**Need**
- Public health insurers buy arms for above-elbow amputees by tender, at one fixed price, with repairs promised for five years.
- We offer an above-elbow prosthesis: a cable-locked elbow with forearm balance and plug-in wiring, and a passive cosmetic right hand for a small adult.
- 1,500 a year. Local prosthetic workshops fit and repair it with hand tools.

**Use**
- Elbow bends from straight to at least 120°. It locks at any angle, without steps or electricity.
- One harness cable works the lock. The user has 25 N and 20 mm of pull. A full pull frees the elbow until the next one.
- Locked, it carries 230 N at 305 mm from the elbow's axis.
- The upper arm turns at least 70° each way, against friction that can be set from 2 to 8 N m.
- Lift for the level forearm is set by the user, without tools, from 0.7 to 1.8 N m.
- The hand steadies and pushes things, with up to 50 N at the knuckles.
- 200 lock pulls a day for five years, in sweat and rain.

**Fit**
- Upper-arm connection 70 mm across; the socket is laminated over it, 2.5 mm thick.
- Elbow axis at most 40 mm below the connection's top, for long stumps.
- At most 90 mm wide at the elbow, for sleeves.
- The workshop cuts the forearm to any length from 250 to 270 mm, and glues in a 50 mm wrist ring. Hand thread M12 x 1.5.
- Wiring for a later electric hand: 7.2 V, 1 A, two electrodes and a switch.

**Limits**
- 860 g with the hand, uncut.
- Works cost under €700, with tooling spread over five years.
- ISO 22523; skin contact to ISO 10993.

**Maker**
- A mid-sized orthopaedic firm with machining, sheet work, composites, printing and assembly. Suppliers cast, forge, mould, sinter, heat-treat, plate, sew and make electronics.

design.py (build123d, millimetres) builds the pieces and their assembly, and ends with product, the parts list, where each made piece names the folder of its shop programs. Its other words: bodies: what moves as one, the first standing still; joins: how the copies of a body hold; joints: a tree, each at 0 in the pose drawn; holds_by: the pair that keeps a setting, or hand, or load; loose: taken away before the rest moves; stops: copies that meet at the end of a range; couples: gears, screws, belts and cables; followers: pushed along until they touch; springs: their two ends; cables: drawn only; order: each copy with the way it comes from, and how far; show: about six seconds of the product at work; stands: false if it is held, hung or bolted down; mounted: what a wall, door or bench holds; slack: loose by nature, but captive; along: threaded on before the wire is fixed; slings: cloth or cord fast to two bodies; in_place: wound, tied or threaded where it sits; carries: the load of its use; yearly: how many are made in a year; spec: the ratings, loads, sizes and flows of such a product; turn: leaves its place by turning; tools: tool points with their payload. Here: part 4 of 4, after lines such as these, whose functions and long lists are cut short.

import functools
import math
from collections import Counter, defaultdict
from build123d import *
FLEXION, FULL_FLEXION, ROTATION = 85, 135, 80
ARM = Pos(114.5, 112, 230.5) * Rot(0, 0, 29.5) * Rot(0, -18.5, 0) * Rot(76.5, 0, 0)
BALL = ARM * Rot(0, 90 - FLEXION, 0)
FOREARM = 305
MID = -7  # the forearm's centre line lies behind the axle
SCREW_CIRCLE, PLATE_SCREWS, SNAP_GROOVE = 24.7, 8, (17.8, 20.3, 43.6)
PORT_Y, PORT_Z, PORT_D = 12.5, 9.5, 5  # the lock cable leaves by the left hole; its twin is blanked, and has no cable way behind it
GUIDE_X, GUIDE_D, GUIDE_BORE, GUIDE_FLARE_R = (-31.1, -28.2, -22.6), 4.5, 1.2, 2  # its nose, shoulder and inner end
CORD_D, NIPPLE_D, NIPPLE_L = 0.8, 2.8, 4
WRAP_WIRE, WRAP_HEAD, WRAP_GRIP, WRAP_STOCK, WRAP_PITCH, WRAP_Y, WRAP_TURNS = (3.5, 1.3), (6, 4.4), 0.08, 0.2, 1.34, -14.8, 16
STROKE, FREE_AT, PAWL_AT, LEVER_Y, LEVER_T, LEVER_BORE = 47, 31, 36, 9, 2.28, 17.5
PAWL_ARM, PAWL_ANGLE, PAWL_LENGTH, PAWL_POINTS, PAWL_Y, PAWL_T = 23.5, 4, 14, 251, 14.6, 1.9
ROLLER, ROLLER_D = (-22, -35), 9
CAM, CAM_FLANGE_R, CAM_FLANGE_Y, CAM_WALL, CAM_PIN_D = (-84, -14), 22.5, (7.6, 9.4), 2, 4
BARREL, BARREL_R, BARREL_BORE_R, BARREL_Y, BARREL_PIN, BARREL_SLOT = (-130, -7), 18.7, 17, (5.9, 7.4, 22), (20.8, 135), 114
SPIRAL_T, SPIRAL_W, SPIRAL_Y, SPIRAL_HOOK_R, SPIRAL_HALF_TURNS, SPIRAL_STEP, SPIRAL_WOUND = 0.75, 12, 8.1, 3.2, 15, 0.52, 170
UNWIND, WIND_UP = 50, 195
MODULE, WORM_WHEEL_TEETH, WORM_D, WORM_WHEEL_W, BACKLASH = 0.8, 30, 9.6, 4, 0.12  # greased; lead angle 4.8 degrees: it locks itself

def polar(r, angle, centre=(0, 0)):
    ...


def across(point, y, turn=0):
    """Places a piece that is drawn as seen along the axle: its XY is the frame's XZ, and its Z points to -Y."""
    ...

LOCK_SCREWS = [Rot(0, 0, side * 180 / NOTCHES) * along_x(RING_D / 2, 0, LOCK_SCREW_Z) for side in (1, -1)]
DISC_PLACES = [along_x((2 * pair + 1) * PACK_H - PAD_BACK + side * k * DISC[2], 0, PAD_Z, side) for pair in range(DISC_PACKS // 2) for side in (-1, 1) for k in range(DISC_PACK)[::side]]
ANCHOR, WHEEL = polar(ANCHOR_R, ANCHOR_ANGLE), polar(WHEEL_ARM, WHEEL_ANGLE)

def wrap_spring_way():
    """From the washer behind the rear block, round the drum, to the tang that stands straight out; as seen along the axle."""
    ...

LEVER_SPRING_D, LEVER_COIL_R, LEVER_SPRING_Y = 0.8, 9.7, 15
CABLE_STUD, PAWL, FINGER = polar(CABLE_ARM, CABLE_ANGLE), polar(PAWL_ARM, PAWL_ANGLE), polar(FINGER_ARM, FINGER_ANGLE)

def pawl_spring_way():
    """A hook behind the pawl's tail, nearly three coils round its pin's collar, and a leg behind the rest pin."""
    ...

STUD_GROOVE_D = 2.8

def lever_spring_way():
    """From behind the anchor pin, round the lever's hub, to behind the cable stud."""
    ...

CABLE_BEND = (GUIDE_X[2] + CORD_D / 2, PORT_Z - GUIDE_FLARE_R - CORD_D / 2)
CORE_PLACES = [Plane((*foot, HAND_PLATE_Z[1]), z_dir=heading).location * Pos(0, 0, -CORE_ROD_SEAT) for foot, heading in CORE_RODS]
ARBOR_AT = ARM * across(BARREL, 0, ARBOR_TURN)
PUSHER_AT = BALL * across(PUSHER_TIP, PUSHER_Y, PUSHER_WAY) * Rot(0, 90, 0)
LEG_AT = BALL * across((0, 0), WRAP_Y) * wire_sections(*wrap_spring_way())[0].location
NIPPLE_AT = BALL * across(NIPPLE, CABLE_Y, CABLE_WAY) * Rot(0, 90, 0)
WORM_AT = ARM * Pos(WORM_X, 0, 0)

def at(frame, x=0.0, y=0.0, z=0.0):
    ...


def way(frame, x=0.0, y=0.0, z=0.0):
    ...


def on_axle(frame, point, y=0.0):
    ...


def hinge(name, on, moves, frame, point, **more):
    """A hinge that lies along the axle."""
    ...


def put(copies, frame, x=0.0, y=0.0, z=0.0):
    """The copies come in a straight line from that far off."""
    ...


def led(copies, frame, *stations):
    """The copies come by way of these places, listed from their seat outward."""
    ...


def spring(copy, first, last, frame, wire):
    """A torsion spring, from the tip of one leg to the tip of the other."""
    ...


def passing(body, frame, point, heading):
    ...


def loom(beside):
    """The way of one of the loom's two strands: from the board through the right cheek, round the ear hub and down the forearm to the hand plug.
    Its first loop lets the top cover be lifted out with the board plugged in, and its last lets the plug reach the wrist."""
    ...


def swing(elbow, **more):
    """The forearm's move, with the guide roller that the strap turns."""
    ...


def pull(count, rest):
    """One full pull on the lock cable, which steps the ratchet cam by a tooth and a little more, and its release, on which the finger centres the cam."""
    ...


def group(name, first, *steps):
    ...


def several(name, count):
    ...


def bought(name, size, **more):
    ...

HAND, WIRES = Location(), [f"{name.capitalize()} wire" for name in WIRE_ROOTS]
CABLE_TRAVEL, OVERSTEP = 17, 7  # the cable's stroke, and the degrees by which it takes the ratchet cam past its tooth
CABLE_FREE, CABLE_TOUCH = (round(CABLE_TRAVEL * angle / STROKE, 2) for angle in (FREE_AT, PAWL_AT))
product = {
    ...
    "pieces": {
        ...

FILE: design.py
        **bought("Hand plug", "coaxial hand plug, 4 poles, 7.2 V 1 A", material="PA6", finish="black plastic", grams=2),
    },
    "bodies": {
        "socket": ["Lamination ring-1", "Clamp ring-1", "Ring lock screw-1", "Ring lock screw-2"],
        "ball": ", ".join(["Frame-1, Top plate-1, Ring seal-1, Stop pin-1, Friction shoe-1, Friction pad-1, Friction screw-1, Strap clamp-1, Ball collar-1, Ball cap-1, Hole blank-1, Top cover-1",
                           "Socket board-1, Bumper-1, Keeper pin-1, Large bush-1, Small bush-1, Wrap spring-1, Anchor washer-1, Anchor pin-1, Lever spring-1, Ratchet pin-1, Drag spring-1",
                           "Loom bush-1, Cable guide-1", several("Plate screw", PLATE_SCREWS), several("Cap screw", 2), several("Socket blank", 4), several("Board screw", 2),
                           several("Bumper pin", 2), several("Disc spring", len(DISC_PLACES))]).split(", "),
        "forearm": ", ".join(["Forearm shell-1, Scoop liner-1, Axle-1, Lock drum-1, Stop dog-1, Ear insert left-1, Ear insert right-1, Balance casing-1, Roller pin-1, Cam pin-1, Strap-1, Drum belt-1",
                              "End washer-1, End nut-1, Tie screw-1, Ear blank-1, Foam disc-1, Hand plug-1",
                              *(several(name, 2) for name in ("Ear hub", "Ear strap", "Casing insert", "Casing screw", "Liner insert", "Liner screw"))]).split(", "),
        "lever": ["Lock lever-1", "Lever hub-1", "Cable stud-1", "Lever finger-1", "Pusher post-1", "Spring pusher-1", "Rest pin-1", "Pawl pin-1", "Pawl clip-1", "Pawl spring-1"],
        "pawl": ["Pawl-1"], "ratchet": ["Ratchet cam-1"], "nipple": ["Cable nipple-1"],
        "roller": ["Guide roller-1"], "cam": ["Twin cam-1"], "drum": ["Spring drum-1", "Drum lid-1", "Belt pin-1"],
        "arbor": ["Arbor-1", "Worm wheel-1", "Set screw-1", "Wind stop pin-1", "Wind stop pin-2", "Spiral spring-1"], "worm": ["Worm-1", "Worm clip-1", "Thumbwheel-1", "Thumbwheel screw-1"],
        "wrist": ["Wrist ring-1", "Wrist friction screw-1"],
        "hand": ["Wrist hub-1", "Wrist friction ring-1", "Wrist circlip-1", "Hand plate-1", "Core rod-1", "Core rod-2", "Inner hand-1", "Glove-1", *(f"{wire}-1" for wire in WIRES)],
    },
    "joins": [
        *([f"{name}-1", "Frame-1", "press"] for name in ("Stop pin", "Keeper pin", "Anchor pin", "Large bush", "Small bush", "Ratchet pin", "Cable guide", "Loom bush")),
        *([f"{name}-1", "Lock lever-1", "press"] for name in ("Cable stud", "Lever finger", "Pusher post", "Rest pin", "Pawl pin")),
        *([f"Bumper pin-{k}", other, "press"] for k in (1, 2) for other in ("Frame-1", "Bumper-1")),
        *([f"Socket blank-{k}", "Top cover-1", "press"] for k in (1, 2, 3, 4)),
        *([f"{name}-{k}", "Balance casing-1", "press"] for name, k in (("Roller pin", 1), ("Cam pin", 1), ("Casing insert", 1), ("Casing insert", 2))),
        *([f"Liner insert-{k}", "Scoop liner-1", "press"] for k in (1, 2)),
        *([f"Wind stop pin-{k}", "Worm wheel-1", "press"] for k in (1, 2)),
        ["Anchor washer-1", "Wrap spring-1", "braze"], ["Hole blank-1", "Ball collar-1", "press"], ["Top cover-1", "Frame-1", "snap"], ["Lever hub-1", "Lock lever-1", "snap"],
        ["Ear blank-1", "Forearm shell-1", "press"], ["Foam disc-1", "Forearm shell-1", "press"], ["Hand plug-1", "Foam disc-1", "press"],
        ["Ear insert left-1", "Ear strap-1", "overmould"], ["Ear insert right-1", "Ear strap-2", "overmould"],
        *([f"{name}-1", "Forearm shell-1", "glue"] for name in ("Ear insert left", "Ear insert right")),
        ["Drum lid-1", "Spring drum-1", "weld"], ["Belt pin-1", "Spring drum-1", "press"], ["Belt pin-1", "Drum lid-1", "press"],
        ["Inner hand-1", "Hand plate-1", "overmould"],
        *([f"{wire}-1", "Hand plate-1", "press"] for wire in WIRES),
        *([f"Core rod-{k}", "Hand plate-1", "press"] for k in (1, 2)),
    ],
    "joints": [
        {"name": "rotation", "type": "hinge", "on": "socket", "moves": "ball", "at": at(BALL), "axis": way(BALL, z=1), "range": [-ROTATION, ROTATION],
         "holds_by": ["Friction pad-1", "Clamp ring-1"]},
        hinge("elbow", "ball", "forearm", ARM, (0, 0), range=[-FLEXION, FULL_FLEXION - FLEXION], holds_by=["Wrap spring-1", "Lock drum-1"]),
        hinge("lock lever", "ball", "lever", BALL, (0, 0), range=[0, STROKE]),
        hinge("pawl", "lever", "pawl", BALL, PAWL, range=[-15, 0]),
        hinge("ratchet", "ball", "ratchet", BALL, WHEEL, holds_by=["Drag spring-1", "Ratchet cam-1"], after={"lock cable": CABLE_TOUCH + 1.5}),
        {"name": "lock cable", "type": "slide", "on": "ball", "moves": "nipple", "at": at(NIPPLE_AT), "axis": way(NIPPLE_AT, z=1), "range": [0, CABLE_TRAVEL], "slack": True},
        hinge("roller", "forearm", "roller", ARM, ROLLER),
        hinge("cam", "forearm", "cam", ARM, CAM),
        hinge("spring drum", "forearm", "drum", ARM, BARREL),
        hinge("arbor", "forearm", "arbor", ARM, BARREL, range=[-UNWIND, WIND_UP]),
        {"name": "thumbwheel", "type": "hinge", "on": "forearm", "moves": "worm", "at": at(WORM_AT), "axis": way(ARM, z=1), "range": [-UNWIND * WORM_WHEEL_TEETH, WIND_UP * WORM_WHEEL_TEETH]},
        {"name": "hand aside", "type": "slide", "on": "socket", "moves": "wrist", "at": [0, 0, 0], "axis": [0, -1, 0], "range": [0, 300], "loose": True},
        {"name": "wrist", "type": "hinge", "on": "wrist", "moves": "hand", "at": [0, 0, 0], "axis": [0, 0, 1], "holds_by": ["Wrist friction ring-1", "Wrist ring-1"]},
    ],
    "stops": [
        {"joint": "rotation", "at": -ROTATION, "between": ["Stop pin-1", "Clamp ring-1"]}, {"joint": "rotation", "at": ROTATION, "between": ["Stop pin-1", "Clamp ring-1"]},
        {"joint": "elbow", "at": -FLEXION, "between": ["Balance casing-1", "Bumper-1"]},
        {"joint": "elbow", "at": FULL_FLEXION - FLEXION, "between": ["Stop dog-1", "Frame-1"]},
        {"joint": "lock lever", "at": STROKE, "between": ["Lock lever-1", "Frame-1"]}, {"joint": "lock lever", "at": 0, "between": ["Lock lever-1", "Anchor pin-1"]},
        {"joint": "arbor", "at": -UNWIND, "between": ["Wind stop pin-1", "Balance casing-1"]}, {"joint": "arbor", "at": WIND_UP, "between": ["Wind stop pin-2", "Balance casing-1"]},
    ],
    "couples": [
        {"follows": "arbor", "drive": "thumbwheel", "ratio": 1 / WORM_WHEEL_TEETH, "between": ["Worm wheel-1", "Worm-1"]},
        {"follows": "lock lever", "drive": "lock cable", "ratio": STROKE / CABLE_TRAVEL, "cable": True},
        {"follows": "cam", "drive": "elbow", "between": ["Twin cam-1", "Ball cap-1"], "belt": "Strap-1", "crossed": True},
        {"follows": "spring drum", "drive": "cam", "between": ["Spring drum-1", "Twin cam-1"], "belt": "Drum belt-1", "crossed": True},
    ],
    "followers": [{"joint": "pawl", "between": ["Pawl-1", "Ratchet cam-1", "Rest pin-1"], "toward": 1}],
    "slings": [["Strap-1", "ball", "cam"], ["Drum belt-1", "drum", "cam"]],
    "springs": [
        spring("Wrap spring-1", "ball", "lever", BALL * across((0, 0), WRAP_Y), wrap_spring_way()),
        spring("Lever spring-1", "ball", "lever", BALL * across((0, 0), LEVER_SPRING_Y), lever_spring_way()),
        spring("Pawl spring-1", "pawl", "lever", BALL * across(PAWL, PAWL_Y), pawl_spring_way()),
        {"copy": "Spiral spring-1", "from": ["arbor", on_axle(ARM, BARREL, SPIRAL_Y + SPIRAL_W / 2)],
         "to": ["drum", on_axle(ARM, polar(BARREL_R - 0.5, BARREL_SLOT + 9, BARREL), SPIRAL_Y + SPIRAL_W / 2)]},
    ],
    # Electrics. No motor: the lock is worked by a harness cable, and the loom serves an electric hand if one is fitted in place of the passive one.
    # Rail: 7.2 V, 1 A, from the socket's battery at J4, through the fuse F1 and the switch at J3, to J5. Electrodes at J1 and J2 pass to J5.
    # J1 and J2 share one pin-out; J3 is a Molex PicoBlade among JST ZH sockets, so that the switch's lead and an electrode's can't be swapped.
    # The loom runs from J5 round the right ear hub to the hand plug, and a cable tie behind the loom bush takes its pull.
    "cables": [
        {"d": CORD_D, "finish": "white fabric", "through": [
            passing("ball", BALL, (GUIDE_X[0], PORT_Y, PORT_Z), (1, 0, 0)), passing("ball", BALL, (GUIDE_X[2] - GUIDE_FLARE_R, PORT_Y, PORT_Z), (1, 0, 0)),
            passing("ball", BALL, (CABLE_BEND[0] + 0.2, PORT_Y, CABLE_BEND[1]), (0.3, 0, -1)), passing("nipple", NIPPLE_AT, (0, 0, NIPPLE_L / 2), (0, 0, -1)),
            passing("lever", NIPPLE_AT, (0, 0, STUD_GROOVE_D / 2 - 4), (0, 0, -1))]},
        {"d": 1, "finish": "red plastic", "through": loom(0.55)}, {"d": 1, "finish": "black plastic", "through": loom(-0.55)},
    ],
    "order": [
        group("coil", "Wrap spring-1", put("Anchor washer-1", LEG_AT, z=-5)),
        group("ratchet", "Ratchet pin-1", put("Ratchet cam-1", BALL, y=16), put("Drag spring-1", BALL, y=14)),
        group("lever", "Lock lever-1", put("Lever hub-1, Pusher post-1", BALL, y=-12), put("Cable stud-1, Lever finger-1, Rest pin-1, Pawl pin-1", BALL, y=5), put("Pawl spring-1", BALL, y=8),
              put("Pawl-1", BALL, y=8), put("Pawl clip-1", BALL, x=-3), put("Lever spring-1", BALL, y=8)),
        group("clutch", "Lock drum-1", put("@coil", BALL, y=28), put("Stop dog-1", BALL, y=-5)),
        group("brake", "Clamp ring-1", put("Friction pad-1", BALL, x=8), *(put(f"Disc spring-{k + 1}", BALL, x=12) for k in range(len(DISC_PLACES))), put("Friction shoe-1", BALL, x=6)),
        group("cover", "Top cover-1", put("Socket board-1", BALL, z=-8), put(several("Board screw", 2), BALL, z=-8), put("Ring seal-1", BALL, z=-10),
              *(put(f"Socket blank-{k}", BALL, z=5) for k in (1, 2, 3, 4))),
        group("left ear", "Ear strap-1", put("Ear insert left-1", ARM, y=5)),
        group("right ear", "Ear strap-2", put("Ear insert right-1", ARM, y=-5)),
        # A mandrel through the large bush holds lever, drum and dog while the keeper pin goes in and the pusher is set, until the axle takes its place.
        group("ball", "Frame-1", put("Large bush-1", BALL, y=10), put("Loom bush-1", BALL, y=-10), put("Stop pin-1", BALL, x=10),
              led("@ratchet", BALL, (0, -7, 0), (0, -7, -25)), {**led("@lever", BALL, (0, -6.05, 0), (-28, -6.05, -40)), "turn": {"at": at(BALL), "axis": way(BALL, y=1), "angle": 16}},
              led("@clutch", BALL, (0, 0, -4), (-17, 0, -51)), put("Keeper pin-1", BALL, y=-12), put("Anchor pin-1", BALL, y=18), put("Small bush-1", BALL, y=-10),
              put("Spring pusher-1", PUSHER_AT, z=14), put("Ball collar-1", BALL, z=-40), put("Cable guide-1", BALL, x=-12), put("Cable nipple-1", BALL, x=-20, z=-20),
              put(several("Bumper pin", 2), BALL, x=12), put("Bumper-1", BALL, x=9),
              put("Axle-1", BALL, y=70), put("Ear hub-1", BALL, y=12), put("Ear hub-2", BALL, y=-12), put("Ball cap-1", BALL, z=-28), put(several("Cap screw", 2), BALL, z=-18),
              put("@brake", BALL, z=34), put("Top plate-1", BALL, z=5), put(several("Plate screw", PLATE_SCREWS), BALL, z=10),
              put("Hole blank-1", BALL, x=-5), put("@left ear", ARM, y=6), put("@right ear", ARM, y=-6),
              put("End washer-1", ARM, y=4), put("End nut-1", ARM, y=-6), put("Tie screw-1", ARM, y=76)),
        group("worm wheel", "Worm wheel-1", put(several("Wind stop pin", 2), ARM, y=-8)),
        group("barrel", "Spring drum-1", put("Spiral spring-1", ARM, y=-16), put("Drum lid-1", ARM, y=-4), put("Belt pin-1", ARM, y=-18)),
        group("balance", "Balance casing-1", put(several("Casing insert", 2), ARM, z=-6), put("Worm-1", ARM, z=-45), put("Worm clip-1", ARM, y=-8),
              put("@worm wheel", ARM, x=-30), put("@barrel", ARM, x=-35), put("Arbor-1", ARM, y=-40), put("Set screw-1", ARBOR_AT, x=-6),
              put("Twin cam-1", ARM, z=40), put("Cam pin-1", ARM, y=-38), put("Guide roller-1", ARM, z=15), put("Roller pin-1", ARM, y=-24),
              {"put": ["Drum belt-1"], "in_place": "wound"}, {"put": ["Strap-1"], "in_place": "wound"}),
        group("liner", "Scoop liner-1", put(several("Liner insert", 2), ARM, z=-6)),
        # Both belts are hooked on their cams on the bench, with the spiral slack; the strap's free end trails out at the elbow until the ball is in.
        {"put": ["Forearm shell-1"]}, led("@balance", ARM, (0, 0, 2), (175, 0, 2)), put(several("Casing screw", 2), ARM, z=-10), put("Thumbwheel-1", ARM, z=-12), put("Thumbwheel screw-1", ARM, z=-10),
        put("@liner", ARM, x=125), put(several("Liner screw", 2), ARM, z=-10), put("@ball", ARM, x=100), put("Strap clamp-1", BALL, x=-8), put("Friction screw-1", BALL, x=-16),
        put("Lamination ring-1", BALL, z=16), *(put(f"Ring lock screw-{k + 1}", BALL * place, z=8) for k, place in enumerate(LOCK_SCREWS)),
        put("@cover", BALL, z=18), put("Ear blank-1", ARM, y=4),
        group("plug", "Foam disc-1", put("Hand plug-1", ARM, x=-15)), put("@plug", ARM, x=-110),
        group("wrist", "Wrist hub-1", put("Wrist friction ring-1", HAND, z=-14), put("Wrist ring-1", HAND, z=-16), put("Wrist circlip-1", HAND, z=-10),
              put("Wrist friction screw-1", HAND, x=20)),
        # The glove is stretched and rolled on over the inner hand
        group("hand", "Hand plate-1", *(put(f"Core rod-{k + 1}", place, z=7) for k, place in enumerate(CORE_PLACES)),
              put(", ".join(f"{wire}-1" for wire in WIRES), HAND, z=7), {"put": ["Inner hand-1"], "in_place": "poured"},
              put("@wrist", HAND, z=-28), {"put": ["Glove-1"], "along": "Inner hand-1"}),
        put("@hand", HAND, y=-100),
    ],
    "show": [*pull(1, CABLE_FREE), {"move": swing(-80), "seconds": 1.1}, {"move": {"rotation": 50, "wrist": 90}, "seconds": 0.7}, {"move": swing(35), "seconds": 1.2},
             {"move": swing(-20, thumbwheel=360), "seconds": 0.7}, {"move": {"rotation": 0, "wrist": 0}, "seconds": 0.6}, {"move": swing(0), "seconds": 0.3}, *pull(2, 0)],
    "tools": [{"on": "Forearm shell-1", "at": at(ARM, -FOREARM, 0, MID), "payload_kg": 23}],  # the elbow's rating when locked: 230 N, or 70 N m
    "carries": [{"on": ["Forearm shell-1"], "newtons": 230}],
    "stands": False, "mounted": ["Lamination ring-1"],
    "spec": {"grams": 860, "volts": 7.2},
}
